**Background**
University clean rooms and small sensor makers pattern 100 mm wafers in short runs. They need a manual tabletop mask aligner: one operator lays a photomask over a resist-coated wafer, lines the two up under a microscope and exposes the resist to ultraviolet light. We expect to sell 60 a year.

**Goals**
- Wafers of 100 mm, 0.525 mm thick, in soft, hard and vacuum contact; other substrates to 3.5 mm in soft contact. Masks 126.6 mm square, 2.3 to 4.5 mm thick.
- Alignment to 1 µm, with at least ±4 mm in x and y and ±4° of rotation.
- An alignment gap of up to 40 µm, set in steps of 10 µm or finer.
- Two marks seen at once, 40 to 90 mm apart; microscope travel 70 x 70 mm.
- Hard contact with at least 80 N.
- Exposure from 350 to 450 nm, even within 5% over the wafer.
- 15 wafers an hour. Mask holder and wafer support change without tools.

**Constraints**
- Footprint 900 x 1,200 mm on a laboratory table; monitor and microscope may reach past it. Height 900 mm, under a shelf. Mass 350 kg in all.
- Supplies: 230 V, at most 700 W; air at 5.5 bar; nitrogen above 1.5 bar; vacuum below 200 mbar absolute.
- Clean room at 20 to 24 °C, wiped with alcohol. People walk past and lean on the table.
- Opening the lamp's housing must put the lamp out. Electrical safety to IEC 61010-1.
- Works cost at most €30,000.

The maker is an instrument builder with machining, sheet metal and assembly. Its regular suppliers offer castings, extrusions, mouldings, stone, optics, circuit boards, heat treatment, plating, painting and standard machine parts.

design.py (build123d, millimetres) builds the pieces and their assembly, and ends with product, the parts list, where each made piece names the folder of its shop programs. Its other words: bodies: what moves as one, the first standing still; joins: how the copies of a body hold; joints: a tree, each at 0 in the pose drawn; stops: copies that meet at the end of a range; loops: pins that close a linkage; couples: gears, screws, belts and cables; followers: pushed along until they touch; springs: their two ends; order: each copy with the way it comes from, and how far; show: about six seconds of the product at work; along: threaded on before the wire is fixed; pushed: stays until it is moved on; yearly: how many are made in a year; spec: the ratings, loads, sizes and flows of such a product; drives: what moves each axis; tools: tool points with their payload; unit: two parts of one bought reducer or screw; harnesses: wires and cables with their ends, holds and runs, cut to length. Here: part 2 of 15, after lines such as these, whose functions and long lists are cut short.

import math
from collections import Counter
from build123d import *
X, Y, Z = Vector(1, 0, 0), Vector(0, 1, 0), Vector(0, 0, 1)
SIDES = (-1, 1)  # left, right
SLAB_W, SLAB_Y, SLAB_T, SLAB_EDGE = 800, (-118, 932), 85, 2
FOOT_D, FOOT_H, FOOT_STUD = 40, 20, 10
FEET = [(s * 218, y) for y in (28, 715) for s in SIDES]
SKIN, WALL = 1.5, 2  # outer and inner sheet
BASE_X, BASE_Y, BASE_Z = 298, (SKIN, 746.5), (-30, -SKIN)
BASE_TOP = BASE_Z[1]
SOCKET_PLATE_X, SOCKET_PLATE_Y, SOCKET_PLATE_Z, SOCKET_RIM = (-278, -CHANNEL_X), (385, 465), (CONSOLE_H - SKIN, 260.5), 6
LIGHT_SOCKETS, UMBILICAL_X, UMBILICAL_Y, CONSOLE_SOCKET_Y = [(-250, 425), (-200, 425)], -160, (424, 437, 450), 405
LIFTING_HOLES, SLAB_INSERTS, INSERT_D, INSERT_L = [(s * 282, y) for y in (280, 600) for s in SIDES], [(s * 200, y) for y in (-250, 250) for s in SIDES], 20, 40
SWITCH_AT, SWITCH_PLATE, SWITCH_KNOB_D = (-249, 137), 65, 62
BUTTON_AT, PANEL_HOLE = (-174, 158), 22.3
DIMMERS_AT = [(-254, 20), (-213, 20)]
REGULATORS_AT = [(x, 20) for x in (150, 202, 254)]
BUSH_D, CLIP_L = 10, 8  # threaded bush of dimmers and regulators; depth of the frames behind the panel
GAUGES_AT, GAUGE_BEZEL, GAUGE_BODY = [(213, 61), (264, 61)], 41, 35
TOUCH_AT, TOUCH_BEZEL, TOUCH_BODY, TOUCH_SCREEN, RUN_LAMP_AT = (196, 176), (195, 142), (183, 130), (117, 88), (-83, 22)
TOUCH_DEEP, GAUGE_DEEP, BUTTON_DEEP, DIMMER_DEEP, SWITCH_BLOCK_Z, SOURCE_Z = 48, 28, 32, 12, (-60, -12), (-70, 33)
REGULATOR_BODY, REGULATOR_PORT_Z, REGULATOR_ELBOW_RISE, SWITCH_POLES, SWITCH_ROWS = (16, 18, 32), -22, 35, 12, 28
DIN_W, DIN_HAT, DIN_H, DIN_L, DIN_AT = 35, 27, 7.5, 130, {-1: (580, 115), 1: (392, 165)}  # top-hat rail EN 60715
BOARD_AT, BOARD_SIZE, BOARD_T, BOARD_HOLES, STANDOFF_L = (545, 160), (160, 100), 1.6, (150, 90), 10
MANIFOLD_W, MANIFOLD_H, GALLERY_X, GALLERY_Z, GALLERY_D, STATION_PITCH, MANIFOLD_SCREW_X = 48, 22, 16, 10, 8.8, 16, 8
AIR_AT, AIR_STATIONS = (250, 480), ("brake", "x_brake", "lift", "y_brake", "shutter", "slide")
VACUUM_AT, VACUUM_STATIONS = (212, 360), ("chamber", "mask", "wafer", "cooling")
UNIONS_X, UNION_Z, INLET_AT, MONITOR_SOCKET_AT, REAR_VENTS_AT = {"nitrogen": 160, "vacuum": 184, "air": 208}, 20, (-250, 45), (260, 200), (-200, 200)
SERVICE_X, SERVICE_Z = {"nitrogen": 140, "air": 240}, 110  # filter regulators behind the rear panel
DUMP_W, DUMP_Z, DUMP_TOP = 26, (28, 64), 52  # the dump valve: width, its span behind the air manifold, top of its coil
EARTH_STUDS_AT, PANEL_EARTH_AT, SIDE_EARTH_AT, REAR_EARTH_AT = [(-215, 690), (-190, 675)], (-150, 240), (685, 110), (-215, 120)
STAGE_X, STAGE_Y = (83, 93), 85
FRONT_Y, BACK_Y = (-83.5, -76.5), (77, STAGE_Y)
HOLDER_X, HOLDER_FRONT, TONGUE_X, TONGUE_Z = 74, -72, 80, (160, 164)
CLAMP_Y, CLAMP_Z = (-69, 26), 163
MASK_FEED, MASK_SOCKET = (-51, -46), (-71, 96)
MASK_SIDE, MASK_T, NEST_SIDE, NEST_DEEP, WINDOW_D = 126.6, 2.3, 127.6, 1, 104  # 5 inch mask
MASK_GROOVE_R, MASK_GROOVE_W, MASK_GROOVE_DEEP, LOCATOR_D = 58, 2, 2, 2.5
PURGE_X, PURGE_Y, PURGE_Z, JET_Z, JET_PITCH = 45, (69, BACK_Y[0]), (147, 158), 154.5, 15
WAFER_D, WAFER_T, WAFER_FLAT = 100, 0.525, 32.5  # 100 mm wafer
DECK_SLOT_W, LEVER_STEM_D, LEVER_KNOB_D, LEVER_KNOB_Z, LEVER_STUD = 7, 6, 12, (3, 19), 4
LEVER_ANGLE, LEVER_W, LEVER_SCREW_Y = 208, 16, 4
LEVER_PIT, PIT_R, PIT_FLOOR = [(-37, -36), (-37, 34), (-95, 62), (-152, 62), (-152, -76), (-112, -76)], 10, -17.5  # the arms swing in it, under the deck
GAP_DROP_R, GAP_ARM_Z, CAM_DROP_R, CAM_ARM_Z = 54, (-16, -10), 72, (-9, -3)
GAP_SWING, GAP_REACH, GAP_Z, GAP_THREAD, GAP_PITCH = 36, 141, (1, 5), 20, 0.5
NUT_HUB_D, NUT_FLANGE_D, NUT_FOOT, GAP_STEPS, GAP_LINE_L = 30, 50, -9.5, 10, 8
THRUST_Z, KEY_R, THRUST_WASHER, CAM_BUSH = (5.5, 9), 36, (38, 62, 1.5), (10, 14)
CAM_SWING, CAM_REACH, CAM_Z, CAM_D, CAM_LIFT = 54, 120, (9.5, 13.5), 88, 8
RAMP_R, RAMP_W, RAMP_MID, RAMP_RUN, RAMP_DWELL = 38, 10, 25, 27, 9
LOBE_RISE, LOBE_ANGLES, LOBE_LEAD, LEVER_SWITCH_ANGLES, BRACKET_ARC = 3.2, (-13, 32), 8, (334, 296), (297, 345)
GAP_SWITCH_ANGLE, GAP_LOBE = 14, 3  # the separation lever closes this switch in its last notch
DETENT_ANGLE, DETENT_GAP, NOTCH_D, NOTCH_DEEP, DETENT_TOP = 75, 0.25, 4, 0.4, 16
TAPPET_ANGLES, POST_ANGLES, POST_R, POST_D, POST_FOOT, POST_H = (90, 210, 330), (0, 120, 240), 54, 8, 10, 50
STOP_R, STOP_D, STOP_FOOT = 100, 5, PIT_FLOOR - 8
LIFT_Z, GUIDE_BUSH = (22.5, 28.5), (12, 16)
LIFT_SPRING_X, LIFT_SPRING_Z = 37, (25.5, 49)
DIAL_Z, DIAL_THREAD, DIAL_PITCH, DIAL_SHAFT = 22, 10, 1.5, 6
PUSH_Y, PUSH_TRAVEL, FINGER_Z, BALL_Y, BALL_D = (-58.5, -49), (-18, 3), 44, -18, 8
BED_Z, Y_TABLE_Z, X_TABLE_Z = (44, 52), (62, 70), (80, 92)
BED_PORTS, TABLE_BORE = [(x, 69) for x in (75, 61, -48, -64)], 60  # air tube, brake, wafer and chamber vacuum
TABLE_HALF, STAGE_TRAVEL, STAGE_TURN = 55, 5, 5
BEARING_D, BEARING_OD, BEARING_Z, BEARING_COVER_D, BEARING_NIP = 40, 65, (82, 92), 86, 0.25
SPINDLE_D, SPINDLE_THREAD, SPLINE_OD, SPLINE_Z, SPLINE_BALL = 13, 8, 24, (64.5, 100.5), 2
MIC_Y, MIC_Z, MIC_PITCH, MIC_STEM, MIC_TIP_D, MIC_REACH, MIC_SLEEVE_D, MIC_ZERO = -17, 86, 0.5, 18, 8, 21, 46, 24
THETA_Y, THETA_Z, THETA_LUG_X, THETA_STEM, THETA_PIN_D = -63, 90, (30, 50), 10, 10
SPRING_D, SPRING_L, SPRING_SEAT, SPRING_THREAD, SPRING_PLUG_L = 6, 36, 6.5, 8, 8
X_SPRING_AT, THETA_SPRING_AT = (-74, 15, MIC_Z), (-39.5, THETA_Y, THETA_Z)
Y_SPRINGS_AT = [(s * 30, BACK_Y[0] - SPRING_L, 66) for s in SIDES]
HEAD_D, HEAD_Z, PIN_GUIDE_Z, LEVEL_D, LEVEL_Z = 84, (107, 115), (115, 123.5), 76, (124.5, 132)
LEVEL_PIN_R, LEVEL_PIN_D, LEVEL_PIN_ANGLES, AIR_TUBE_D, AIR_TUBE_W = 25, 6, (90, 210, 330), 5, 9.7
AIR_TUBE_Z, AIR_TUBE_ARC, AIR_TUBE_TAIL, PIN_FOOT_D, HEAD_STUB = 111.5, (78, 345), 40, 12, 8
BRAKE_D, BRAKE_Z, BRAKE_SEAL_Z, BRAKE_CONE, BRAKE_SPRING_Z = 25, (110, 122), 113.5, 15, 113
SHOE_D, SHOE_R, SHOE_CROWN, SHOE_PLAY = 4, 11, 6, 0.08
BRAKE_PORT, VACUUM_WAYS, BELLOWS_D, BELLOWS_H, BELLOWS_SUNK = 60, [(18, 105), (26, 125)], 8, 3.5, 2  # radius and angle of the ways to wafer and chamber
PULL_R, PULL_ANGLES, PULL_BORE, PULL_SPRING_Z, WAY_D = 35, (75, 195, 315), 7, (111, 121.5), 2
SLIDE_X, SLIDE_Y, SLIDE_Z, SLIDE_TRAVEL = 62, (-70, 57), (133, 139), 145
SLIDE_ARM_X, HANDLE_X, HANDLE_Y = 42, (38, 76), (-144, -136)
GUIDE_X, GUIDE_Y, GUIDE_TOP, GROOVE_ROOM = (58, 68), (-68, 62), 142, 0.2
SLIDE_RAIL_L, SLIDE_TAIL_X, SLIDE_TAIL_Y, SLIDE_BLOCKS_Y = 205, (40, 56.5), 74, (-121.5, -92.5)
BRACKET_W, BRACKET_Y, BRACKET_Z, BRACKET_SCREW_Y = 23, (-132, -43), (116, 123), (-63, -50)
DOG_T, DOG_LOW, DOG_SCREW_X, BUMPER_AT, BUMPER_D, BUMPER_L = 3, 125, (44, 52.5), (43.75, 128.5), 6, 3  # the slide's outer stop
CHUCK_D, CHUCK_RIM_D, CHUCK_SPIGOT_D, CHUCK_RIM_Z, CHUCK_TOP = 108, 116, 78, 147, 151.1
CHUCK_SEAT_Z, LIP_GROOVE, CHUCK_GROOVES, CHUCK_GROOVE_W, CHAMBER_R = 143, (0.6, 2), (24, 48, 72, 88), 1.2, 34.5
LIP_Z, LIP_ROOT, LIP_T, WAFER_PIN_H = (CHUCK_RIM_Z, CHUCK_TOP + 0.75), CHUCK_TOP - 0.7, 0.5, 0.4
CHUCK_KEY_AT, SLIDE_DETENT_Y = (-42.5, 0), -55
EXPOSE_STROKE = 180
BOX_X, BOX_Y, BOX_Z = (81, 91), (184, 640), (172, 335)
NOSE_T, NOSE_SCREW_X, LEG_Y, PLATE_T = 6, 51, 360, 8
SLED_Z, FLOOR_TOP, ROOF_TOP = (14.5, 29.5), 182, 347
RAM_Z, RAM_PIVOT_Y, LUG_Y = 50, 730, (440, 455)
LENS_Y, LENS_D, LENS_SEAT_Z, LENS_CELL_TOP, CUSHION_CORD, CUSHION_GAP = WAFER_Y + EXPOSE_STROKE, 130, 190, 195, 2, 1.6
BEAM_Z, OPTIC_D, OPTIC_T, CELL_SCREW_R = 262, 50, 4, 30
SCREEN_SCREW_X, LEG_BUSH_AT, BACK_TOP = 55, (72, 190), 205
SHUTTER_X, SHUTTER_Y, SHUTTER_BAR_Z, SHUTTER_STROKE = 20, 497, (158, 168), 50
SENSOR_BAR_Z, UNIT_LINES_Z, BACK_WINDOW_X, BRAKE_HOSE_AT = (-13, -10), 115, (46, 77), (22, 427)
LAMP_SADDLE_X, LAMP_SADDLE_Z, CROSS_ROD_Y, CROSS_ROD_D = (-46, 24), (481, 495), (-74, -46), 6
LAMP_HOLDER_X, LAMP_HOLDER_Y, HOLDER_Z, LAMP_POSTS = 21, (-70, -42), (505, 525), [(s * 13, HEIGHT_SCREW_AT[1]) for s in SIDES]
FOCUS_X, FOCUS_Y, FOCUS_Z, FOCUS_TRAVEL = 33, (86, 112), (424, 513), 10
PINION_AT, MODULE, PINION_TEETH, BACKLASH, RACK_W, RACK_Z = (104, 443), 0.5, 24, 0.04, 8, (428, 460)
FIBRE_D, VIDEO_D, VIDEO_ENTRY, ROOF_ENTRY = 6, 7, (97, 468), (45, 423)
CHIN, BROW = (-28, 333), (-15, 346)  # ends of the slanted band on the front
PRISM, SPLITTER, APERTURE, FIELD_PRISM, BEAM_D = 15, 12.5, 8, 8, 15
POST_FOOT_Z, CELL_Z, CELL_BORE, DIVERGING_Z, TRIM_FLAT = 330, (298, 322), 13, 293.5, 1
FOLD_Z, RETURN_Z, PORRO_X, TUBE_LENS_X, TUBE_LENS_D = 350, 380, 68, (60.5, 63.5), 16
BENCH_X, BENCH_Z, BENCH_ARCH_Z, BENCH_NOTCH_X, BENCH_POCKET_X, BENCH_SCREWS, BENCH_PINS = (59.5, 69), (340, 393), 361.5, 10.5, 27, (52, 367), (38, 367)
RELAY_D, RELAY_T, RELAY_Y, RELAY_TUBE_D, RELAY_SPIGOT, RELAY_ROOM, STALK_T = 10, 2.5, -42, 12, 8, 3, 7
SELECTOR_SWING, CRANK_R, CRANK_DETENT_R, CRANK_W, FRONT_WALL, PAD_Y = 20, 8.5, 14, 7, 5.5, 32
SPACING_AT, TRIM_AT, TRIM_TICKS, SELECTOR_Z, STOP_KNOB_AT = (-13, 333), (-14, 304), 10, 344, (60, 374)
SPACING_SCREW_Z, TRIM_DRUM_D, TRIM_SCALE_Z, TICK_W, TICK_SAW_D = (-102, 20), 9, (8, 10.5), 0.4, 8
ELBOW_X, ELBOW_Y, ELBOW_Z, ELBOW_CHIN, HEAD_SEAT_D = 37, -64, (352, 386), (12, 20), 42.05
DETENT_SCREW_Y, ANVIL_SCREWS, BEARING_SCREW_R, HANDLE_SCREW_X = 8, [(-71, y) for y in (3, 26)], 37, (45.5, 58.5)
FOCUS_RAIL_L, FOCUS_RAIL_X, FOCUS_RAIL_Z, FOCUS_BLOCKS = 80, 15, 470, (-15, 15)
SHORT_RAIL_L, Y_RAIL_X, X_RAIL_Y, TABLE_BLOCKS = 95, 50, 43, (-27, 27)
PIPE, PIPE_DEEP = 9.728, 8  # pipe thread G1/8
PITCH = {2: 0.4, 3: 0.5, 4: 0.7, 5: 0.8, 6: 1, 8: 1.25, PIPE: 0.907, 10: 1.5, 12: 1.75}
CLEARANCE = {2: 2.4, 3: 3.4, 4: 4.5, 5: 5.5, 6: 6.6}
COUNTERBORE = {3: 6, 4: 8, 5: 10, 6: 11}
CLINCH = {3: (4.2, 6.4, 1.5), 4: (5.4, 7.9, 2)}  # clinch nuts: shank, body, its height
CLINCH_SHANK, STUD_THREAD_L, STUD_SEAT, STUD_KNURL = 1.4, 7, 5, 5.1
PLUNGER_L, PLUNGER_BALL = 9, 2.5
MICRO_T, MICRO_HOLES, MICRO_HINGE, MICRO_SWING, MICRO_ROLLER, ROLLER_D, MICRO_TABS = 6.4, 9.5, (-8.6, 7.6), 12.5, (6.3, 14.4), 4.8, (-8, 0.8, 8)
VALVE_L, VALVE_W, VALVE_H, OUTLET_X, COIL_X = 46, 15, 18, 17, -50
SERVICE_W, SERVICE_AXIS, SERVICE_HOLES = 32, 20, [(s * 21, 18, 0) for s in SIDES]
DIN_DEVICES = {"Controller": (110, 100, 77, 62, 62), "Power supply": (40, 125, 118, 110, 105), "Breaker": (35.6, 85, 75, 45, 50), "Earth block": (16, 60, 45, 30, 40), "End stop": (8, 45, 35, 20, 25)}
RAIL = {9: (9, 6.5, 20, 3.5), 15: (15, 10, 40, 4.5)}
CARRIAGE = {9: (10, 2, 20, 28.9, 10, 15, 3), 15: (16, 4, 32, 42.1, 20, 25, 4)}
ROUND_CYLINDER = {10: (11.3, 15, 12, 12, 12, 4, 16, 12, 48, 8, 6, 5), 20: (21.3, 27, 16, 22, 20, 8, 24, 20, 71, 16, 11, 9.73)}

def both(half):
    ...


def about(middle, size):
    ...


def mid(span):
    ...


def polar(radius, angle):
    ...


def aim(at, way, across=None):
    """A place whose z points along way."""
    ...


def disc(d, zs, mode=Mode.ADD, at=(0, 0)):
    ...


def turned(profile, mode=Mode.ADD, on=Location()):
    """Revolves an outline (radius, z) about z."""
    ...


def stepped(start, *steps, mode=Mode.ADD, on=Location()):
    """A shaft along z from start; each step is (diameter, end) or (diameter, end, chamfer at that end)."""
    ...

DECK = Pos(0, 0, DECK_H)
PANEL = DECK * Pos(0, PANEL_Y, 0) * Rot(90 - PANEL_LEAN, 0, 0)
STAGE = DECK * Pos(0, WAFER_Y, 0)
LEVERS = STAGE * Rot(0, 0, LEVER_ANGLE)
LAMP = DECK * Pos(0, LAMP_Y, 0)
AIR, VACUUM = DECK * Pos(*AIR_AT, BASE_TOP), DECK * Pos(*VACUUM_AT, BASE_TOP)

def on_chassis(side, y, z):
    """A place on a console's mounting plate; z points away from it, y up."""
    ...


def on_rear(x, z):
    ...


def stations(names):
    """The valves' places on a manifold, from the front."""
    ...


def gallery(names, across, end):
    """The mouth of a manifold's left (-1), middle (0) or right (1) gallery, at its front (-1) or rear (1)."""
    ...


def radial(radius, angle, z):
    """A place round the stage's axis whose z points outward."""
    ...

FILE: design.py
def lever_stop(swing, side):
    """Where a stop pin touches the edge of a lever's arm, with the lever swung so far."""
    at = (Rot(0, 0, LEVER_ANGLE - swing) * Pos(STOP_R, side * (LEVER_W + STOP_D) / 2, 0)).position
    return (at.X, at.Y)


TALL_STOPS = [lever_stop(0, 1), lever_stop(CAM_SWING, -1)]
SHORT_STOP = lever_stop(GAP_SWING, -1)
SPINDLE_KEY = (KEY_R, 0)  # keeps the gap spindle from turning
# Each arm: the lever that it hangs under, that lever's heights, radius of its root and of its knob, its own heights, its swing
LEVER_ARMS = {"Separation arm": ("Separation lever", GAP_Z, GAP_DROP_R, GAP_REACH, GAP_ARM_Z, GAP_SWING),
              "Contact arm": ("Contact cam", CAM_Z, CAM_DROP_R, CAM_REACH, CAM_ARM_Z, CAM_SWING)}
KNOB_SEAT_Z = CAM_ARM_Z[1]
GAP_SCALE = PolarLocations(GAP_REACH + 12, GAP_STEPS + 1, LEVER_ANGLE - GAP_SWING, GAP_SWING, endpoint=True).locations
POSTS = [polar(POST_R, a) for a in POST_ANGLES]
TAPPETS = [polar(RAMP_R, a) for a in TAPPET_ANGLES]
RAMPS, RAMP_X = [Rot(0, 0, a - LEVER_ANGLE + RAMP_MID) for a in TAPPET_ANGLES], about(RAMP_R - 2.5, RAMP_W)
LEVEL_PINS = [polar(LEVEL_PIN_R, a) for a in LEVEL_PIN_ANGLES]
PULL_STUDS = [polar(PULL_R, a) for a in PULL_ANGLES]
NOTCH_R = (CAM_D + NOTCH_D) / 2 - NOTCH_DEEP
SWITCH_R = CAM_D / 2 + ROLLER_D / 2 + MICRO_ROLLER[1]
# Wafer vacuum at 10 degrees of the contact lever, brake at 48, and the separation lever in contact
LEVER_SWITCHES = [Rot(0, 0, a) * aim((SWITCH_R, MICRO_ROLLER[0], z), -Z, -Y) for a, z in [(a, mid(CAM_Z)) for a in LEVER_SWITCH_ANGLES] + [(GAP_SWITCH_ANGLE, BASE_TOP + MICRO_T / 2)]]
SWITCH_BODIES, SWITCH_SEATS = ["vacuum switch", "brake switch", "gap switch"], [(at * Pos(x, 0, MICRO_T / 2)).position for at in LEVER_SWITCHES for x in both(MICRO_HOLES / 2)]
LEVER_DETENTS = [Rot(0, 0, DETENT_ANGLE) * aim((CAM_D / 2 + DETENT_GAP, 0, mid(zs)), -X) for zs in (GAP_Z, CAM_Z)]
SLIDE_DETENT = aim((0.05 - SLIDE_X - DETENT_GAP, SLIDE_DETENT_Y, mid(SLIDE_Z)), X)
SPRING_PLUGS = [aim((x, BACK_Y[1], z), Y) for x, _, z in Y_SPRINGS_AT] + [aim(Vector(THETA_SPRING_AT) - X * SPRING_PLUG_L, -X)]
AIR_TUBE_END = Rot(0, 0, AIR_TUBE_ARC[1]) * aim((LEVEL_PIN_R, AIR_TUBE_TAIL, AIR_TUBE_Z), Y)
MASK_PINS = [(x, (MASK_SIDE + LOCATOR_D) / 2) for x in both(40)] + [(-(MASK_SIDE + LOCATOR_D) / 2, 36)]
FLAT_Y = -math.sqrt(WAFER_D ** 2 - WAFER_FLAT ** 2) / 2
# Three pins locate the wafer. The nest is open to the back and the right, so it takes 100 +-0.5 with a flat of 30 to 35.
WAFER_PINS = [(x, FLAT_Y - LOCATOR_D / 2) for x in both(11)] + [(-(WAFER_D + LOCATOR_D) / 2, 0)]
HEAD_PORTS = [radial(HEAD_D / 2 - 0.5, a, mid(zs)) for a, zs in [(BRAKE_PORT, HEAD_Z)] + [(a, PIN_GUIDE_Z) for _, a in VACUUM_WAYS]]
CHAMBER_Z = mid((CHUCK_SEAT_Z, CHUCK_RIM_Z))
PIN_FOOT, KEY_FOOT = BASE_TOP - POST_FOOT, BASE_TOP - 12
BASE_PINS = [(POST_D, POSTS, (PIN_FOOT, BASE_TOP)), (STOP_D, [SPINDLE_KEY], (KEY_FOOT, BASE_TOP)), (STOP_D, [*TALL_STOPS, SHORT_STOP], (STOP_FOOT, PIT_FLOOR))]
SLIDE_STOP = (SLIDE_X - 2, SLIDE_Y[1] + 1)
SLIDE_RAIL_AT = (mid((SLIDE_ARM_X, SLIDE_X)), HANDLE_Y[1] + SLIDE_RAIL_L / 2, SLIDE_Z[0])
HANDLE_PIN = aim((mid(HANDLE_SCREW_X), HANDLE_Y[1], mid(SLIDE_Z)), Y)
UPSTAND_Y = SLIDE_TAIL_Y - SLIDE_TRAVEL - BUMPER_L
BUMPER = aim((BUMPER_AT[0], UPSTAND_Y, BUMPER_AT[1]), Y)
ANVIL_X = STAGE_X[1] - MIC_REACH
FOCUS_STOP_Z = RACK_Z[1] + FOCUS_TRAVEL + 3
PINION_D = MODULE * PINION_TEETH
TICK_SAW_R = (TRIM_DRUM_D + TICK_SAW_D) / 2 - 0.3
FIELD_Z = mid(ELBOW_Z)
BENCH_Y, STALK_Y = both(-BROW[0] - FRONT_WALL), PAD_Y - CARRIAGE[9][0] - STALK_T
KNIFE_Z = RETURN_Z + SPLITTER / 2 - FIELD_PRISM
BENCH_PIN_SEATS = [Vector(x, BROW[0], BENCH_PINS[1]) for x in both(BENCH_PINS[0])]
CELL_PIN_Z = TRIM_AT[1] + TRIM_FLAT + 1.5
CRANK_Y = BROW[0] + FRONT_WALL + DETENT_GAP
CRANK_STOPS = [(Pos(0, BROW[0], SELECTOR_Z) * Rot(0, s * SELECTOR_SWING, 0) * Pos(s * (CRANK_W + 3) / 2, 0, CRANK_R)).position for s in SIDES]
RAM_Y = RAM_PIVOT_Y - ROUND_CYLINDER[20][8] - EXPOSE_STROKE
OPTIC_Z = (CUSHION_GAP, CUSHION_GAP + OPTIC_T)
BLADE_Z = SHUTTER_BAR_Z[0] + ROUND_CYLINDER[10][6] + 3.2  # on the lower nut


# ======== Parts list: each piece with its body, places, material and finish

PIECES, PLACES, BODY_OF, LABELS, USES, FASTENINGS, CLINCHED, SCREW_COUNT = {}, {}, {}, {}, {}, {}, {}, Counter()
ALU, SHEET_ALU = "aluminium 6061-T6", "aluminium 5052-H32"
INOX, FREE_INOX, HARD_INOX, BALL_INOX, BRONZE = "stainless steel 304", "stainless steel 303", "stainless steel 420", "stainless steel 440C", "bronze CuSn12"
BRIGHT, POLISHED, GROUND = "aluminium", "stainless steel", "ground steel"
BLACK, SLATE, HARD_COAT = "#202628 anodised aluminium", "#2c3639 anodised aluminium", "#8a8f90 anodised aluminium"
BLACK_PAINT, SLATE_PAINT, GREY, WHITE, DARK = "#202628 paint", "#2c3639 paint", "#a9adb0 paint", "#d9dde2 paint", "#293234 plastic"


def enter(name, body, places, entry):
    PIECES[name], PLACES[name] = entry, places if isinstance(places, list) else [places]
    for k in range(len(PLACES[name])):
        BODY_OF[f"{name}-{k + 1}"] = body[k] if isinstance(body, list) else body


def made(name, body, places, material, finish, **more):
    enter(name, body, places, {"folder": name.lower().replace(" ", "_"), "material": material, "finish": finish, **more})


def bought(name, body, places, sold_as, material=None, finish=None, grams=None, **more):
    given = {"material": material, "finish": finish, "grams": grams}
    enter(name, body, places, {"bought": sold_as, **{k: v for k, v in given.items() if v}, **more})


def scattered(name, places, *details, **more):
    """A bought piece whose copies are known by their labels; places: {body: {label: place}}."""
    rows = [(body, label, at) for body, group in places.items() for label, at in group.items()]
    bought(name, [body for body, _, _ in rows], [at for _, _, at in rows], *details, **more)
    LABELS.update({label: f"{name}-{k}" for k, (_, label, _) in enumerate(rows, 1)})


def stocked(name, use, body, places, *details, **more):
    """One of several uses of a bought piece; these copies are known by the name of the use."""
    before = PLACES.get(name, [])
    bought(name, [BODY_OF[f"{name}-{k + 1}"] for k in range(len(before))] + (body if isinstance(body, list) else [body] * len(places)), before + places, *details, **more)
    USES[use] = [f"{name}-{len(before) + k + 1}" for k in range(len(places))]
    LABELS.update({f"{use}-{k}": copy for k, copy in enumerate(USES[use], 1)})


def thread(male, d, pitch, zs, on=Location()):
    return {"male": male, "d": d, "pitch": pitch, "from": (on * Pos(0, 0, zs[0])).position, "to": (on * Pos(0, 0, zs[1])).position}


def male(d, zs, pitch=None, on=Location()):
    return [thread(True, d, pitch or PITCH[d], zs, on)]


def female(d, zs, pitch=None, on=Location()):
    return [thread(False, d, pitch or PITCH[d], zs, on)]


def clinch_nuts(sheet, d, t, seats):
    """Nuts pressed into the far side of a sheet that is t thick."""
    name = f"Clinch nut M{d}"
    PIECES[name] = {"bought": f"self-clinching nut M{d}, hardened stainless", "material": "stainless steel", "finish": POLISHED, "grams": {3: 0.4, 4: 0.7}[d],
                    "threads": female(d, (-CLINCH_SHANK, CLINCH[d][2]))}
    for seat in seats:
        PLACES.setdefault(name, []).append(seat * aim((0, 0, -t), -Z))
        copy = f"{name}-{len(PLACES[name])}"
        BODY_OF[copy], CLINCHED[copy] = BODY_OF[f"{sheet}-1"], (sheet, CLINCH[d][0], t, PLACES[name][-1])


class Screws:
    """A set of like screws in grade A2, set with medium threadlocker. Its seats lie where the thread begins; the heads bear grip further out, sunk by sink.
    In a sheet of the thickness clinched they go into clinch nuts."""
    NAMES = {"ISO4762": "Cap screw", "ISO7380": "Button screw", "ISO10642": "Sunk screw", "ISO4026": "Set screw"}

    def __init__(self, label, kind, through, into, frame, points, out, grip, sink=0, tapped_through=0, clinched=0, finish=POLISHED):
        self.standard, size = kind.split()
        self.d, self.length = map(int, size[1:].split("x"))
        self.through, self.grip, self.sink, self.tapped_through = through.split(", "), grip, sink, tapped_through
        self.into, body = (into, BODY_OF[f"{into}-1"]) if into in PIECES else (into.rpartition("-")[0], BODY_OF[into])
        self.seats = [frame * aim(p, out) for p in points]
        name = f"{self.NAMES[self.standard]} {size}"
        self.copies = [f"{name}-{SCREW_COUNT[name] + k + 1}" for k in range(len(points))]
        SCREW_COUNT[name] += len(points)
        PIECES[name] = {"bought": kind, "material": INOX, "finish": finish}
        PLACES.setdefault(name, []).extend(seat * Pos(0, 0, grip) for seat in self.seats)
        BODY_OF.update(dict.fromkeys(self.copies, body))
        FASTENINGS[label] = self
        if clinched:
            clinch_nuts(into, self.d, clinched, self.seats)
            self.into = f"Clinch nut M{self.d}"

    def clearance_hole(self):
        r, head = CLEARANCE[self.d] / 2, 1.12 * self.d
        with BuildPart() as hole:
            if self.standard == "ISO10642":
                turned([(0, 0), (r, 0), (r, self.grip - head + r), (head, self.grip), (0, self.grip)])
            else:
                stepped(0, (2 * r, self.grip), *[(COUNTERBORE[self.d], self.grip + self.sink)] * bool(self.sink))
        return hole.part

    def thread_depth(self):
        return self.tapped_through or math.ceil(self.length - self.grip + 1.5 * PITCH[self.d])

    def tapped_hole(self):
        pitch, deep = PITCH[self.d], self.thread_depth()
        with BuildPart() as hole:
            disc(self.d, (-deep, 0))
            if not self.tapped_through:
                disc(self.d - pitch, (-deep - 3 * pitch, 0))
        return hole.part


def set_screw(label, size, into, frame, at, out, shaft_r, hub_r):
    """A set screw that comes from out, through a hub, and bears on the shaft whose axis passes through at."""
    Screws(label, f"ISO4026 {size}", "", into, frame, [Vector(at) + out * hub_r], out, shaft_r + int(size.split("x")[1]) - hub_r, 0, hub_r)


def guide(name, size, length, frame, middles, along, up, blocks, under, over, plate_t, tapped_through=0):
    """Profile rails on the piece under, with carriages at the distances blocks, screwed to the piece over."""
    (_, high, _, sunk), (top, _, _, _, dx, dy, deep) = RAIL[size], CARRIAGE[size]
    rails = [aim(at, up, along) for at in middles]
    carriages = [rail * Pos(at, 0, 0) for rail in rails for at in blocks]
    holes = [Pos(a * dx / 2, b * dy / 2, top) for a in SIDES for b in SIDES]
    sold_as = f"profile rail and carriage miniature {size}, standard, {length} long"
    rail_grams, block_grams, rail_screw = {9: (0.38, 16, 8), 15: (1.06, 59, 12)}[size]
    screw = min(2 * int((plate_t - 3.2 + deep - 0.5) / 2), 12)
    grip = screw - deep + 0.5
    stock = {SHORT_RAIL_L: "Short", SLIDE_RAIL_L: "Long", FOCUS_RAIL_L: "Microscope"}.get(length, name)  # several guides take the same rail
    stocked(f"{stock} rail", f"{name} rail", BODY_OF[f"{under}-1"], [frame * at for at in rails], sold_as, "bearing steel", GROUND, round(rail_grams * length))
    stocked(f"{stock} carriage", f"{name} carriage", BODY_OF[f"{over}-1"], [frame * at for at in carriages], sold_as, "bearing steel", GROUND, block_grams,
            threads=[t for hole in holes for t in female(3, (0, -deep), on=hole)])
    Screws(f"{name} rail", f"ISO4762 M3x{rail_screw}", "", under, frame, [(rail * Pos(x, 0, 0)).position for rail in rails for x in rail_holes(size, length)], up, high - sunk, 0, tapped_through)
    Screws(f"{name} carriage", f"ISO4762 M3x{screw}", over, USES[f"{name} carriage"][0], frame, [(at * hole).position for at in carriages for hole in holes], up, grip, plate_t - grip)


def rail_holes(size, length):
    pitch = RAIL[size][2]
    count = (length - 10) // pitch + 1
    return [(k - (count - 1) / 2) * pitch for k in range(count)]


def cylinder_ports(piston, stroke):
    """A round cylinder's front and rear port; x points to its rear."""
    _, cap, cap_l, _, _, _, _, _, pivot, _, eye_r, _ = ROUND_CYLINDER[piston]
    return [aim((0, cap / 2, z), Y, -Z) for z in (-cap_l / 2, eye_r - pivot - stroke + cap_l / 2)]


def on_panel(points, out=0):
    return [PANEL * Pos(*at, out) for at in points]


# ---- Base and consoles
made("Granite slab", "frame", Pos(0, mid(SLAB_Y), 0), "granite", "#b4bcc2 granite")
bought("Slab insert", "frame", [Pos(x, mid(SLAB_Y) + y, SLAB_T - INSERT_L) for x, y in SLAB_INSERTS], "bond-in threaded insert M12, 20 x 40", INOX, POLISHED, 62, threads=female(12, (0, INSERT_L)))
bought("Foot", "frame", [Pos(*at, SLAB_T) for at in FEET], "levelling foot 40, M10 x 20", INOX, POLISHED, 170, threads=male(FOOT_STUD, (FOOT_H, FOOT_H + 20)))
EARTH_STUDS = [Pos(*at, BASE_TOP) for at in EARTH_STUDS_AT]
made("Base plate", "frame", DECK, ALU, BLACK,
     threads=[t for at in FEET + LIFTING_HOLES for t in female(FOOT_STUD, BASE_Z, on=Pos(*at))] + [t for at in EARTH_STUDS for t in female(4, (-8, 0), on=at)])
for name in ("Deck sheet", "Left panel", "Right panel", "Left wall", "Right wall", "Left hood", "Right hood", "Rear panel"):
    made(name, "frame", DECK, INOX, POLISHED)
made("Side trim", "frame", [DECK * Pos(s * (BASE_X + SKIN + WALL / 2), 0, 0) for s in SIDES], INOX, POLISHED)
made("Left rest", "frame", DECK, "acetal (POM)", DARK)
made("Right rest", "frame", DECK, "acetal (POM)", DARK)
CONSOLE_PORTS, CONSOLE_SOCKET = [Pos(UMBILICAL_X, y) for y in UMBILICAL_Y], Pos(UMBILICAL_X, CONSOLE_SOCKET_Y)
made("Socket plate", "frame", DECK, ALU, BLACK, threads=[t for at in LIGHT_SOCKETS for t in female(16, SOCKET_PLATE_Z, 1, Pos(*at))]
     + [t for at in CONSOLE_PORTS for t in female(5, SOCKET_PLATE_Z, on=at)] + female(16, SOCKET_PLATE_Z, 1.5, CONSOLE_SOCKET))
bought("Light source", "frame", [DECK * Pos(*at, SOCKET_PLATE_Z[0]) for at in LIGHT_SOCKETS], "LED fibre light source, yellow, 24 V 5 W, M16 nose", "aluminium", BLACK, 120, threads=male(16, (0, 7), 1))
bought("Main switch", "frame", on_panel([SWITCH_AT]), "main switch 20 A 2-pole, plate 65, centre fixing 22", "PA6", "#d8b324 plastic", 40, threads=male(22, (-12, 0), 1))
bought("Main switch knob", "main switch", on_panel([SWITCH_AT]), "main switch 20 A 2-pole, plate 65, centre fixing 22", "PA6", "#b8202c plastic", 35)
bought("Main switch block", "frame", on_panel([SWITCH_AT]), "main switch 20 A 2-pole, plate 65, centre fixing 22", "PA6 V0", "black plastic", 70)
bought("Power button", "frame", on_panel([BUTTON_AT]), "stainless push button 22, 24 V", INOX, POLISHED, 35, threads=male(22, (-12, 0), 1))
bought("Switch nut", "frame", on_panel([SWITCH_AT, BUTTON_AT], -SKIN - 4), "panel nut M22 x 1", "brass", "nickel", 8, threads=female(22, (0, 4), 1))
bought("Dimmer", "frame", on_panel(DIMMERS_AT), "potentiometer 10k with metal knob, bush M10", "steel", "zinc steel", 18, threads=male(BUSH_D, (-SKIN, 4), 0.75))
bought("Dimmer knob", ["left dimmer", "right dimmer"], on_panel(DIMMERS_AT), "potentiometer 10k with metal knob, bush M10", "aluminium", BRIGHT, 10)
REGULATOR_PORTS = [aim((s * REGULATOR_BODY[0] / 2, 0, REGULATOR_PORT_Z), X * s, Vector(0, *polar(1, REGULATOR_ELBOW_RISE - 90))) for s in SIDES]  # out, in
for name, kind, places, knobs in (("Regulator", "0 to 2 bar relieving pressure", REGULATORS_AT[::2], ["purge knob", "pressure knob"]), ("Vacuum regulator", "vacuum", REGULATORS_AT[1:2], ["vacuum knob"])):
    bought(name, "frame", on_panel(places), f"miniature panel {kind} regulator M5, bush M10", "aluminium", BRIGHT, 35,
           threads=male(BUSH_D, (-SKIN, 4), 0.75) + [t for at in REGULATOR_PORTS for t in female(5, (-4.5, 0), on=at)])
    bought(f"{name} knob", knobs, on_panel(places), PIECES[name]["bought"], "aluminium", BRIGHT, 8)
bought("Bush nut", "frame", on_panel(DIMMERS_AT + REGULATORS_AT), "round panel nut M10 x 0.75", "brass", "nickel", 5, threads=female(BUSH_D, (0, 3), 0.75))
bought("Pressure switch", "frame", on_panel(GAUGES_AT), "digital pressure switch 30 x 30 with panel adapter, 24 V 1 W", "PBT", "#c9ccce plastic", 45,
       threads=female(5, (-GAUGE_DEEP, 5 - GAUGE_DEEP)))
bought("Pressure display", "frame", on_panel(GAUGES_AT), "digital pressure switch 30 x 30 with panel adapter, 24 V 1 W", "PC", "#8a4a30 plastic", 2)
bought("Pressure switch clip", "frame", on_panel(GAUGES_AT), "digital pressure switch 30 x 30 with panel adapter, 24 V 1 W", "POM", "black plastic", 4)
TOUCH_SCREWS = {s: [(s * TOUCH_BODY[0] / 2, y, -SKIN - CLIP_L / 2) for y in both(45)] for s in SIDES}
bought("Touch panel", "frame", on_panel([TOUCH_AT]), "touch panel 5.7 inch, cut-out 184 x 131, 24 V 15 W", "ABS", DARK, 850,
       threads=[t for s in SIDES for at in TOUCH_SCREWS[s] for t in female(3, (0, -6), on=aim(at, X * s))])
bought("Touch screen", "frame", on_panel([TOUCH_AT]), "touch panel 5.7 inch, cut-out 184 x 131, 24 V 15 W", "glass", "#66748a plastic", 60)
bought("Touch panel clamp", "frame", on_panel([TOUCH_AT]), "touch panel 5.7 inch, cut-out 184 x 131, 24 V 15 W", "steel", "zinc steel", 60)

# ---- Electrics and pneumatics
made("Mains plate", "frame", DECK, "galvanised steel DX51D", "zinc steel")
BOARD = on_chassis(1, *BOARD_AT)
BOARD_POSTS = [(a * BOARD_HOLES[0] / 2, b * BOARD_HOLES[1] / 2) for a in (-1, 0, 1) for b in SIDES]
made("Control plate", "frame", DECK, "galvanised steel DX51D", "zinc steel")
clinch_nuts("Control plate", 3, WALL, [BOARD * Pos(*at) for at in BOARD_POSTS])
made("Interface board", "frame", BOARD * Pos(0, 0, STANDOFF_L), "FR4", "green plastic")
DIN_RAILS = [on_chassis(s, *DIN_AT[s]) for s in SIDES]
bought("Hat rail", "frame", DIN_RAILS, "top-hat rail 35 x 7.5, 130 long", "mild steel", "zinc steel", 44)
BREAKER_W, SUPPLY_W, EARTH_W, CONTROLLER_W, STOP_W = [DIN_DEVICES[name][0] for name in ("Breaker", "Power supply", "Earth block", "Controller", "End stop")]
bought("Breaker", "frame", DIN_RAILS[0] * Pos(BREAKER_W / 2, 0, 0), "circuit breaker 2-pole C4 230 V", "PA6-GF30 V0", "light grey plastic", 135)
bought("Power supply", "frame", DIN_RAILS[0] * Pos(-SUPPLY_W / 2, 0, 0), "rail power supply 24 V 5 A 120 W", "PA6-GF30 V0", "light grey plastic", 432)
bought("Earth block", "frame", DIN_RAILS[0] * Pos(-SUPPLY_W - EARTH_W / 2, 0, 0), "earth terminal block, six ways, bonded to its 35 mm rail", "PA6 V0", "#7fae2c plastic", 38)
bought("Controller", "frame", DIN_RAILS[1], "programmable controller 24 V 12 W: 14 inputs, 10 outputs, analogue input, Ethernet", "PC V0", "light grey plastic", 415)
bought("End stop", "frame", [rail * Pos(s * (row + STOP_W / 2), 0, 0) for rail, rows in zip(DIN_RAILS, ((SUPPLY_W + EARTH_W, BREAKER_W), [CONTROLLER_W / 2] * 2)) for s, row in zip(SIDES, rows)],
       "end clamp for a 35 mm rail, 8 wide", "PA6 V0", "light grey plastic", 9)
bought("Mains inlet", "frame", on_rear(*INLET_AT), "mains inlet C14 with fuse drawer, 230 V, 4 A fuse, 4.8 mm tabs", "PA6", "black plastic", 18)
bought("Union nut", "frame", [on_rear(x, UNION_Z) * Pos(0, 0, -WALL - 4) for x in UNIONS_X.values()], "panel nut M14 x 1", "brass", "nickel", 3, threads=female(14, (0, 4), 1))
SERVICE_UNITS = {line: on_rear(x, SERVICE_Z) for line, x in SERVICE_X.items()}
SERVICE_PORTS = {"service inlet": aim((-SERVICE_W / 2, 0, SERVICE_AXIS), -X, -Y), "service outlet": aim((SERVICE_W / 2, 0, SERVICE_AXIS), X, Z)}
# Nitrogen at 0.15 bar lifts the wafer with 90 N, and with 120 N at the end of the regulator's range; the levelling brake holds 150 N.
SERVICE_KINDS = {"nitrogen": ("Nitrogen regulator", "low-pressure relieving", "0.02 to 0.2"), "air": ("Filter regulator", "miniature", "0.5 to 10")}
for line, (name, kind, bars) in SERVICE_KINDS.items():
    bought(name, "frame", SERVICE_UNITS[line], f"{kind} filter regulator G1/8 with gauge and bracket, 5 micrometres, {bars} bar", "aluminium", BRIGHT, 150,
           threads=[t for at in SERVICE_PORTS.values() for t in female(PIPE, (-PIPE_DEEP, 0), on=at)])
# All air passes the dump valve. Its coil lies straight on the 24 V, so the main switch vents the cylinders; switched on, it lets the pressure rise slowly.
DUMP, DUMP_INLET = AIR * gallery(AIR_STATIONS, 0, 1), aim((-DUMP_W / 2, 0, mid(DUMP_Z)), -X, Z)

scattered("Dump valve", {"frame": {"dump coil": DUMP}}, "soft-start and quick-exhaust solenoid valve 3/2, G1/8, with nipple and silencer, 24 V 1 W", "aluminium", "light grey plastic", 110,
          threads=male(PIPE, (-5, 0)) + female(PIPE, (-PIPE_DEEP, 0), on=DUMP_INLET))
# The air manifold's galleries are exhaust, air and exhaust; the vacuum manifold's are nitrogen, vacuum and vent.
STATIONS = {name: frame * at for frame, names in ((AIR, AIR_STATIONS), (VACUUM, VACUUM_STATIONS)) for name, at in stations(names).items()}
COOLING_PORT = stations(VACUUM_STATIONS)["cooling"] * Pos(-GALLERY_X, 0, 0)
for name, frame, names, more in (("Air manifold", AIR, AIR_STATIONS, []), ("Vacuum manifold", VACUUM, VACUUM_STATIONS, female(5, (-5, 0), on=COOLING_PORT))):
    made(name, "frame", frame, ALU, BRIGHT, threads=[t for k in (-1, 0, 1) for s in SIDES for t in female(PIPE, (-PIPE_DEEP, 0), on=gallery(names, k, s))] + more)
# Valves: stations, the galleries that they open, the sides of their outlets
VALVES = {"Cylinder valve": (("lift", "slide"), (-1, 0, 1), SIDES), "Brake valve": (("brake", "x_brake", "y_brake", "shutter"), (-1, 0), (-1,)),
          "Vacuum valve": (("chamber", "mask"), (0, 1), (1,)), "Wafer valve": (("wafer",), (-1, 0, 1), (-1,))}
for (name, (places, _, outlets)), kind in zip(VALVES.items(), ("5/2", "3/2 normally vented", "3/2 direct acting", "4/3 direct acting, vented middle")):
    scattered(name, {"frame": {f"{at} coil": STATIONS[at] for at in places}}, f"manifold solenoid valve {kind}, 15 wide, M5, 24 V 1 W", "aluminium", "light grey plastic", 60,
              threads=[t for s in outlets for t in female(5, (VALVE_H - 4.5, VALVE_H), on=Pos(s * OUTLET_X, 0))])

# ---- Stage box
for s, name in zip(SIDES, ("Stage left", "Stage right")):
    made(name, "frame", STAGE, ALU, BRIGHT, threads=female(MIC_STEM, STAGE_X, 1, aim((0, MIC_Y, MIC_Z), X * s)))
made("Table bed", "frame", STAGE, ALU, BRIGHT, threads=[t for at in BED_PORTS for t in female(5, BED_Z, on=Pos(*at))])
for name in ("Left top rail", "Slide catch"):
    made(name, "frame", STAGE, ALU, BRIGHT)
made("Catch pad", "frame", STAGE, SHEET_ALU, BLACK)
MASK_FITTINGS = [aim((MASK_SOCKET[0], y, MASK_SOCKET[1]), Y * s, -Z) for s, y in zip(SIDES, FRONT_Y)]
made("Stage front", "frame", STAGE, ALU, BRIGHT, threads=female(5, (FRONT_Y[0] - FRONT_Y[1], 0), on=MASK_FITTINGS[0]) + female(BUSH_D, FRONT_Y, 0.75, aim((0, 0, DIAL_Z), Y)))
made("Stage back", "frame", STAGE, ALU, BLACK, threads=[t for at in SPRING_PLUGS[:2] for t in female(SPRING_THREAD, (-SPRING_PLUG_L, 0), 1, at)])
PURGE_INLET = aim((JET_PITCH / 2, mid(PURGE_Y), PURGE_Z[0]), -Z)
made("Purge bar", "frame", STAGE, ALU, BLACK, threads=female(3, (PURGE_Z[0] - JET_Z, 0), on=PURGE_INLET))
CLAMPS = [aim((TONGUE_X - 0.1, y, CLAMP_Z), X) for y in CLAMP_Y]
made("Right top rail", "frame", STAGE, ALU, BRIGHT, threads=[t for at in CLAMPS for t in female(5, (-5.9, 13.1), on=at)])
made("Stage facing", "frame", STAGE, INOX, POLISHED)
made("Shelf", "frame", STAGE, ALU, BLACK)
made("Clamp screw", ["front clamp", "rear clamp"], [STAGE * at for at in CLAMPS], FREE_INOX, POLISHED, threads=male(5, (2, 15)))
made("Mask holder", "mask holder", STAGE, HARD_INOX, "blackened steel")
made("Holder bar", "mask holder", STAGE, ALU, BRIGHT)
bought("Mask nipple", "mask holder", STAGE * aim((MASK_FEED[0], HOLDER_FRONT + 6, TONGUE_Z[1]), -Y), "stainless tube 3 x 0.5 x 22", INOX, POLISHED, 0.7)
stocked("Small pin", "Mask pin", "mask holder", [STAGE * Pos(*at, TONGUE_Z[0]) for at in MASK_PINS], "ISO2338 2.5x5")
bought("Mask", "mask holder", STAGE * Pos(0, 0, TONGUE_Z[0] + NEST_DEEP - MASK_T), "photomask 5 inch", "glass", "clear", 92, prop=True)  # held by vacuum alone

# ---- Lift
made("Guide post", ["frame"] * 3 + ["lamp saddle"] * 2, [STAGE * Pos(*at, PIN_FOOT) for at in POSTS] + [LAMP * Pos(*at, LAMP_SADDLE_Z[1] - POST_FOOT) for at in LAMP_POSTS], HARD_INOX, GROUND)
stocked("Tall stop", "Lever stop", "frame", [STAGE * Pos(*at, STOP_FOOT) for at in TALL_STOPS], "ISO2338 5x22")
bought("Short stop", "frame", STAGE * Pos(*SHORT_STOP, STOP_FOOT), "ISO2338 5x14")
stocked("Tall stop", "Spindle key", "frame", [STAGE * Pos(*SPINDLE_KEY, KEY_FOOT)], "ISO2338 5x22")
made("Gap nut", "separation lever", STAGE, BRONZE, "bronze", threads=female(GAP_THREAD, (NUT_FOOT, GAP_Z[1]), GAP_PITCH))
made("Separation lever", "separation lever", LEVERS, INOX, "blackened steel")
made("Gap spindle", "gap spindle", STAGE, FREE_INOX, POLISHED, threads=male(GAP_THREAD, (NUT_FOOT + 1.5, THRUST_Z[0] - 1), GAP_PITCH))
bought("Thrust washer", "gap spindle", STAGE * Pos(0, 0, CAM_Z[0] - THRUST_WASHER[2]), "PTFE-lined thrust washer 38 x 62 x 1.5", "steel", "zinc steel", 21)
made("Contact cam", "contact lever", LEVERS, HARD_INOX, "blackened steel")
bought("Cam bush", "contact lever", STAGE * Pos(0, 0, CAM_Z[0]), "sintered bronze bush 10 x 14 x 4", "sintered bronze", "bronze", 2)
for name, (parent, _, _, reach, zs, _) in LEVER_ARMS.items():
    made(name, BODY_OF[f"{parent}-1"], LEVERS, ALU, BLACK, threads=female(LEVER_STUD, (zs[0], KNOB_SEAT_Z), on=Pos(reach, 0)))
made("Lever knob", ["separation lever", "contact lever"], [LEVERS * Pos(reach, 0) for reach in (GAP_REACH, CAM_REACH)], FREE_INOX, POLISHED,
     threads=male(LEVER_STUD, (CAM_ARM_Z[0], KNOB_SEAT_Z - 1.5)))
DETENT_BLOCK = Rot(0, 0, DETENT_ANGLE)
made("Detent block", "frame", STAGE * DETENT_BLOCK, ALU, BRIGHT, threads=[t for at in LEVER_DETENTS for t in female(4, (-PLUNGER_L, 0), on=DETENT_BLOCK.inverse() * at)])
made("Switch bracket", "frame", STAGE, ALU, BRIGHT)
MICROSWITCH = "snap-action changeover switch V4, roller lever, solder tags, 250 V 5 A"
bought("Microswitch", "frame", [STAGE * at for at in LEVER_SWITCHES], MICROSWITCH, "PBT", "black plastic", 1.3)
bought("Microswitch tab", "frame", [STAGE * at * Pos(x, 0, 0) for at in LEVER_SWITCHES for x in MICRO_TABS], MICROSWITCH, "brass", "nickel", 0.1)
bought("Microswitch lever", SWITCH_BODIES, [STAGE * at for at in LEVER_SWITCHES], MICROSWITCH, "stainless steel 301", POLISHED, 0.25)
made("Lift plate", "lift plate", STAGE, ALU, BRIGHT)
bought("Guide bush", "lift plate", [STAGE * Pos(*at, LIFT_Z[1] - GUIDE_BUSH[1]) for at in POSTS], "sintered bronze bush 8 x 12 x 16", "sintered bronze", "bronze", 7)
made("Tappet", "lift plate", [STAGE * Pos(*at, 0) for at in TAPPETS], BRONZE, "bronze")
made("Lift spring", "lift plate", [STAGE * Pos(x, 0, LIFT_SPRING_Z[0]) for x in both(LIFT_SPRING_X)], INOX, POLISHED)
made("Wedge", "wedge", STAGE, HARD_INOX, GROUND)
DIAL = aim((0, -STAGE_Y, DIAL_Z), -Y)
DIAL_SCREW_Z = (-STAGE_Y - PUSH_Y[1] - PUSH_TRAVEL[1], -STAGE_Y - FRONT_Y[1])
made("Push nut", "push nut", STAGE, BRONZE, "bronze", threads=female(DIAL_THREAD, PUSH_Y, on=aim((0, 0, DIAL_Z), Y)) + female(4, PUSH_Y, on=aim((0, 0, FINGER_Z), Y)))
made("Push finger", "push nut", STAGE * aim((0, BALL_Y, FINGER_Z), -Y), FREE_INOX, POLISHED, threads=male(4, [BALL_Y - y for y in PUSH_Y]))
made("Dial screw", "dial", STAGE * DIAL, FREE_INOX, POLISHED, threads=male(DIAL_THREAD, DIAL_SCREW_Z))
bought("Dial body", "frame", STAGE * DIAL, "counting dial 46, 15 turns, with brake", "aluminium", BRIGHT, 45, threads=male(BUSH_D, (-8.5, 0), 0.75))
bought("Dial knob", "dial", STAGE * DIAL, "counting dial 46, 15 turns, with brake", "aluminium", BRIGHT, 35, threads=female(3, (3, 18), on=aim((0, 0, 20), -Y)))
bought("Dial cap", "dial", STAGE * DIAL, "counting dial 46, 15 turns, with brake", "ABS", "black plastic", 5)

# ---- Tables
made("Y table", "y table", STAGE, ALU, BLACK)
made("Y anvil", "y table", STAGE, HARD_INOX, GROUND)
X_ANVIL = aim((TABLE_HALF, MIC_Y, MIC_Z), X)
made("X table", "x table", STAGE, ALU, BLACK, threads=female(6, (-11, 0), on=X_ANVIL) + female(THETA_STEM, THETA_LUG_X, 0.5, aim((0, THETA_Y, THETA_Z), X))
     + female(SPRING_THREAD, (-SPRING_PLUG_L - 2, 0), 1, SPRING_PLUGS[2]))
made("X anvil", "x table", STAGE * X_ANVIL, HARD_INOX, GROUND, threads=male(6, (-9, 0)))
guide("Y", 9, SHORT_RAIL_L, STAGE, [(s * Y_RAIL_X, 0, BED_Z[1]) for s in SIDES], Y, Z, TABLE_BLOCKS, "Table bed", "Y table", 8, 8)
guide("X", 9, SHORT_RAIL_L, STAGE, [(0, s * X_RAIL_Y, Y_TABLE_Z[1]) for s in SIDES], X, Z, TABLE_BLOCKS, "Y table", "X table", 12, 8)
MICROMETERS = [STAGE * aim((s * STAGE_X[1], MIC_Y, MIC_Z), X * s) for s in SIDES]
THETA_MIC = STAGE * aim((THETA_LUG_X[1], THETA_Y, THETA_Z), X)
bought("Micrometer sleeve", "frame", MICROMETERS, "micrometer head, thimble 50, pitch 0.5, ball tip", "steel", GROUND, 160, threads=male(MIC_STEM, (-10, 0), 1) + female(MIC_TIP_D, (10, 35), MIC_PITCH))
bought("Micrometer thimble", ["y micrometer", "x micrometer"], MICROMETERS, "micrometer head, thimble 50, pitch 0.5, ball tip", "steel", GROUND, 190, threads=male(MIC_TIP_D, (0, 40), MIC_PITCH))
bought("Theta sleeve", "x table", THETA_MIC, "micrometer head, long stem, thimble 19, pitch 0.5", "steel", GROUND, 55, threads=male(THETA_STEM, (-20, 0), 0.5) + female(6, (45, 70), MIC_PITCH))
bought("Theta thimble", "theta micrometer", THETA_MIC, "micrometer head, long stem, thimble 19, pitch 0.5", "steel", GROUND, 55, threads=male(6, (35, 75.5), MIC_PITCH))
SPRINGS = [(STAGE * aim(at, Y), "y table", "frame") for at in Y_SPRINGS_AT] + [(STAGE * aim(X_SPRING_AT, X), "y table", "x table"), (STAGE * aim(THETA_SPRING_AT, X), "x table", "rotor")]
made("Return spring", [body for _, body, _ in SPRINGS], [at for at, _, _ in SPRINGS], INOX, POLISHED)
made("Spring plug", ["frame", "frame", "x table"], [STAGE * at for at in SPRING_PLUGS], FREE_INOX, POLISHED, threads=male(SPRING_THREAD, (-SPRING_PLUG_L, -1.5), 1))
bought("Bearing outer ring", "x table", STAGE * Pos(0, 0, BEARING_Z[0]), "crossed roller bearing 40 x 65 x 10, split outer ring, 10.6 kN", "bearing steel", GROUND, 90)
bought("Bearing inner ring", "rotor", STAGE * Pos(0, 0, BEARING_Z[0]), "crossed roller bearing 40 x 65 x 10, split outer ring, 10.6 kN", "bearing steel", GROUND, 70)
made("Bearing cover", "x table", STAGE, INOX, POLISHED)
made("Carrier", "rotor", STAGE, ALU, BLACK)
made("Rotor sleeve", "rotor", STAGE, FREE_INOX, POLISHED, threads=male(BEARING_D, (BEARING_Z[0] - 8, BEARING_Z[0] - 1), 1))
made("Rotor nut", "rotor", STAGE, BRONZE, "bronze", threads=female(BEARING_D, (BEARING_Z[0] - 6, BEARING_Z[0]), 1))
made("Theta pin", "rotor", STAGE * Pos(0, THETA_Y, 0), HARD_INOX, GROUND)

# ---- Levelling head, chuck and transport slide
# The preloaded balls of the spline guide the head and carry its rotation, both without play.
SPLINE = "ball spline 13, nut 24 x 36, medium preload, stainless, 5.9 N m; shaft 56 long with a ball end and a thread M8 x 1"
bought("Spline nut", "rotor", STAGE, SPLINE, BALL_INOX, GROUND, 75)
bought("Lift spindle", "head", STAGE, SPLINE, BALL_INOX, GROUND, 48, threads=female(SPINDLE_THREAD, (HEAD_Z[0] - HEAD_STUB - 2, HEAD_Z[0]), 1))
made("Head body", "head", STAGE, ALU, BLACK, threads=male(SPINDLE_THREAD, (HEAD_Z[0] - HEAD_STUB, HEAD_Z[0]), 1) + female(3, (-4, 0), on=HEAD_PORTS[0]))
bought("Air tube", "head", STAGE * Pos(0, 0, AIR_TUBE_Z), "flat silicone tube 8 x 1, one end sealed, the other with a spout", "silicone", "white rubber", 3.7, tube=AIR_TUBE_D)
bought("Tube coupling", "head", STAGE * AIR_TUBE_END, "barbed hose connector 3 to 2", "brass", "nickel", 0.6)
bought("Spout clamp", "head", STAGE * AIR_TUBE_END, "one-ear hose clip 4.1 to 5.1, 3 wide", INOX, POLISHED, 0.25)
made("Pin guide", "head", STAGE, ALU, BLACK, threads=[t for at in HEAD_PORTS[1:] for t in female(3, (-4, 0), on=at)])
made("Brake piston", "head", STAGE, BALL_INOX, GROUND)
bought("Brake seal", "head", STAGE * Pos(0, 0, BRAKE_SEAL_Z), "ORING 23x1")
made("Brake spring", "head", STAGE * Pos(0, 0, BRAKE_SPRING_Z), INOX, POLISHED)
made("Brake shoe", "head", [STAGE * radial(SHOE_R, a, mid(PIN_GUIDE_Z)) for a in LEVEL_PIN_ANGLES], BALL_INOX, GROUND)
bought("Vacuum bellows", "head", [STAGE * Pos(*polar(*at), PIN_GUIDE_Z[1] - BELLOWS_SUNK) for at in VACUUM_WAYS], "silicone bellows cup 8 x 3.5", "silicone", "white rubber", 0.2)
made("Levelling pin", "levelling plate", [STAGE * Pos(*at, 0) for at in LEVEL_PINS], HARD_INOX, GROUND)
made("Levelling plate", "levelling plate", STAGE, HARD_INOX, GROUND, threads=[t for at in PULL_STUDS for t in female(3, LEVEL_Z, on=Pos(*at))])
made("Pull stud", "levelling plate", [STAGE * Pos(*at, 0) for at in PULL_STUDS], FREE_INOX, POLISHED, threads=male(3, (LEVEL_Z[0] + 1, LEVEL_Z[0] + 5)))
made("Pull spring", "head", [STAGE * Pos(*at, PULL_SPRING_Z[0]) for at in PULL_STUDS], INOX, POLISHED)
made("Left guide", "rotor", STAGE, ALU, BLACK, threads=female(4, (SLIDE_X + GROOVE_ROOM, GUIDE_X[1]), on=aim((0, SLIDE_DETENT_Y, mid(SLIDE_Z)), -X)))
made("Right guide", "rotor", STAGE, ALU, BLACK)
bought("Slide stop", "rotor", [STAGE * Pos(s * SLIDE_STOP[0], SLIDE_STOP[1], GUIDE_TOP - 14) for s in SIDES],
       "spring pin ISO 8752, 2 x 14", "spring steel", "blackened steel", 0.2)
made("Transport slide", "transport slide", STAGE, ALU, BLACK)
made("Slide bracket", "rotor", STAGE, ALU, BLACK)
guide("Slide", 9, SLIDE_RAIL_L, STAGE, [SLIDE_RAIL_AT], Y, -Z, [y - SLIDE_RAIL_AT[1] for y in SLIDE_BLOCKS_Y], "Transport slide", "Slide bracket", BRACKET_Z[1] - BRACKET_Z[0], SLIDE_Z[1] - SLIDE_Z[0])
made("Slide handle", "transport slide", STAGE, ALU, BRIGHT)
made("Slide dog", "transport slide", STAGE, INOX, POLISHED)
bought("Slide bumper", "rotor", STAGE * BUMPER, "self-adhesive polyurethane bumper 6 x 3, 80 Shore A", "rubber PU", "black rubber", 0.12)
stocked("Key pin", "Chuck key", "transport slide", [STAGE * Pos(*CHUCK_KEY_AT, CHUCK_SEAT_Z - 8)], "ISO2338 3x10")
stocked("Key pin", "Handle pin", "transport slide", [STAGE * HANDLE_PIN * Pos(0, 0, -6)], "ISO2338 3x10")
made("Chuck", "chuck", STAGE, ALU, HARD_COAT)
made("Chuck lip", "chuck", STAGE, "silicone", "#c9c9c4 rubber")
stocked("Small pin", "Chuck plug", "chuck", [STAGE * aim((0, CHUCK_RIM_D / 2 - 0.3, CHAMBER_Z), -Y)], "ISO2338 2.5x5")
stocked("Small pin", "Wafer pin", "chuck", [STAGE * Pos(*at, CHUCK_TOP + WAFER_PIN_H - 5) for at in WAFER_PINS], "ISO2338 2.5x5")
bought("Wafer", "chuck", STAGE * Pos(0, 0, CHUCK_TOP), "silicon wafer 100 mm", "silicon", "chrome", 9.6, prop=True)

# ---- Exposure unit
for name in ("Sled", "Optics left", "Optics right", "Optics nose", "Optics floor", "Optics leg", "Optics back"):
    made(name, "exposure unit", DECK, ALU, BLACK)
ROOF_SOCKETS = [Pos(ROOF_ENTRY[0] + s * VIDEO_D, ROOF_ENTRY[1], ROOF_TOP) for s in SIDES]
made("Optics roof", "exposure unit", DECK, ALU, BLACK, threads=[t for at in ROOF_SOCKETS for t in female(8, (BOX_Z[1] - ROOF_TOP, 0), 0.5, at)])
bought("Hose bush", "exposure unit", [DECK * Pos(*BRAKE_HOSE_AT, BOX_Z[1]), DECK * aim((LEG_BUSH_AT[0], LEG_Y + 3, LEG_BUSH_AT[1]), Y)], "split cable bush 8 x 6, bore 3", "silicone", "black rubber", 0.3)
made("Ram lug", "exposure unit", DECK, ALU, BLACK, threads=female(8, LUG_Y, on=aim((0, 0, RAM_Z), Y)))
made("Shutter bar", "exposure unit", DECK, ALU, BLACK, threads=female(12, SHUTTER_BAR_Z, 1.25, Pos(SHUTTER_X, SHUTTER_Y)))
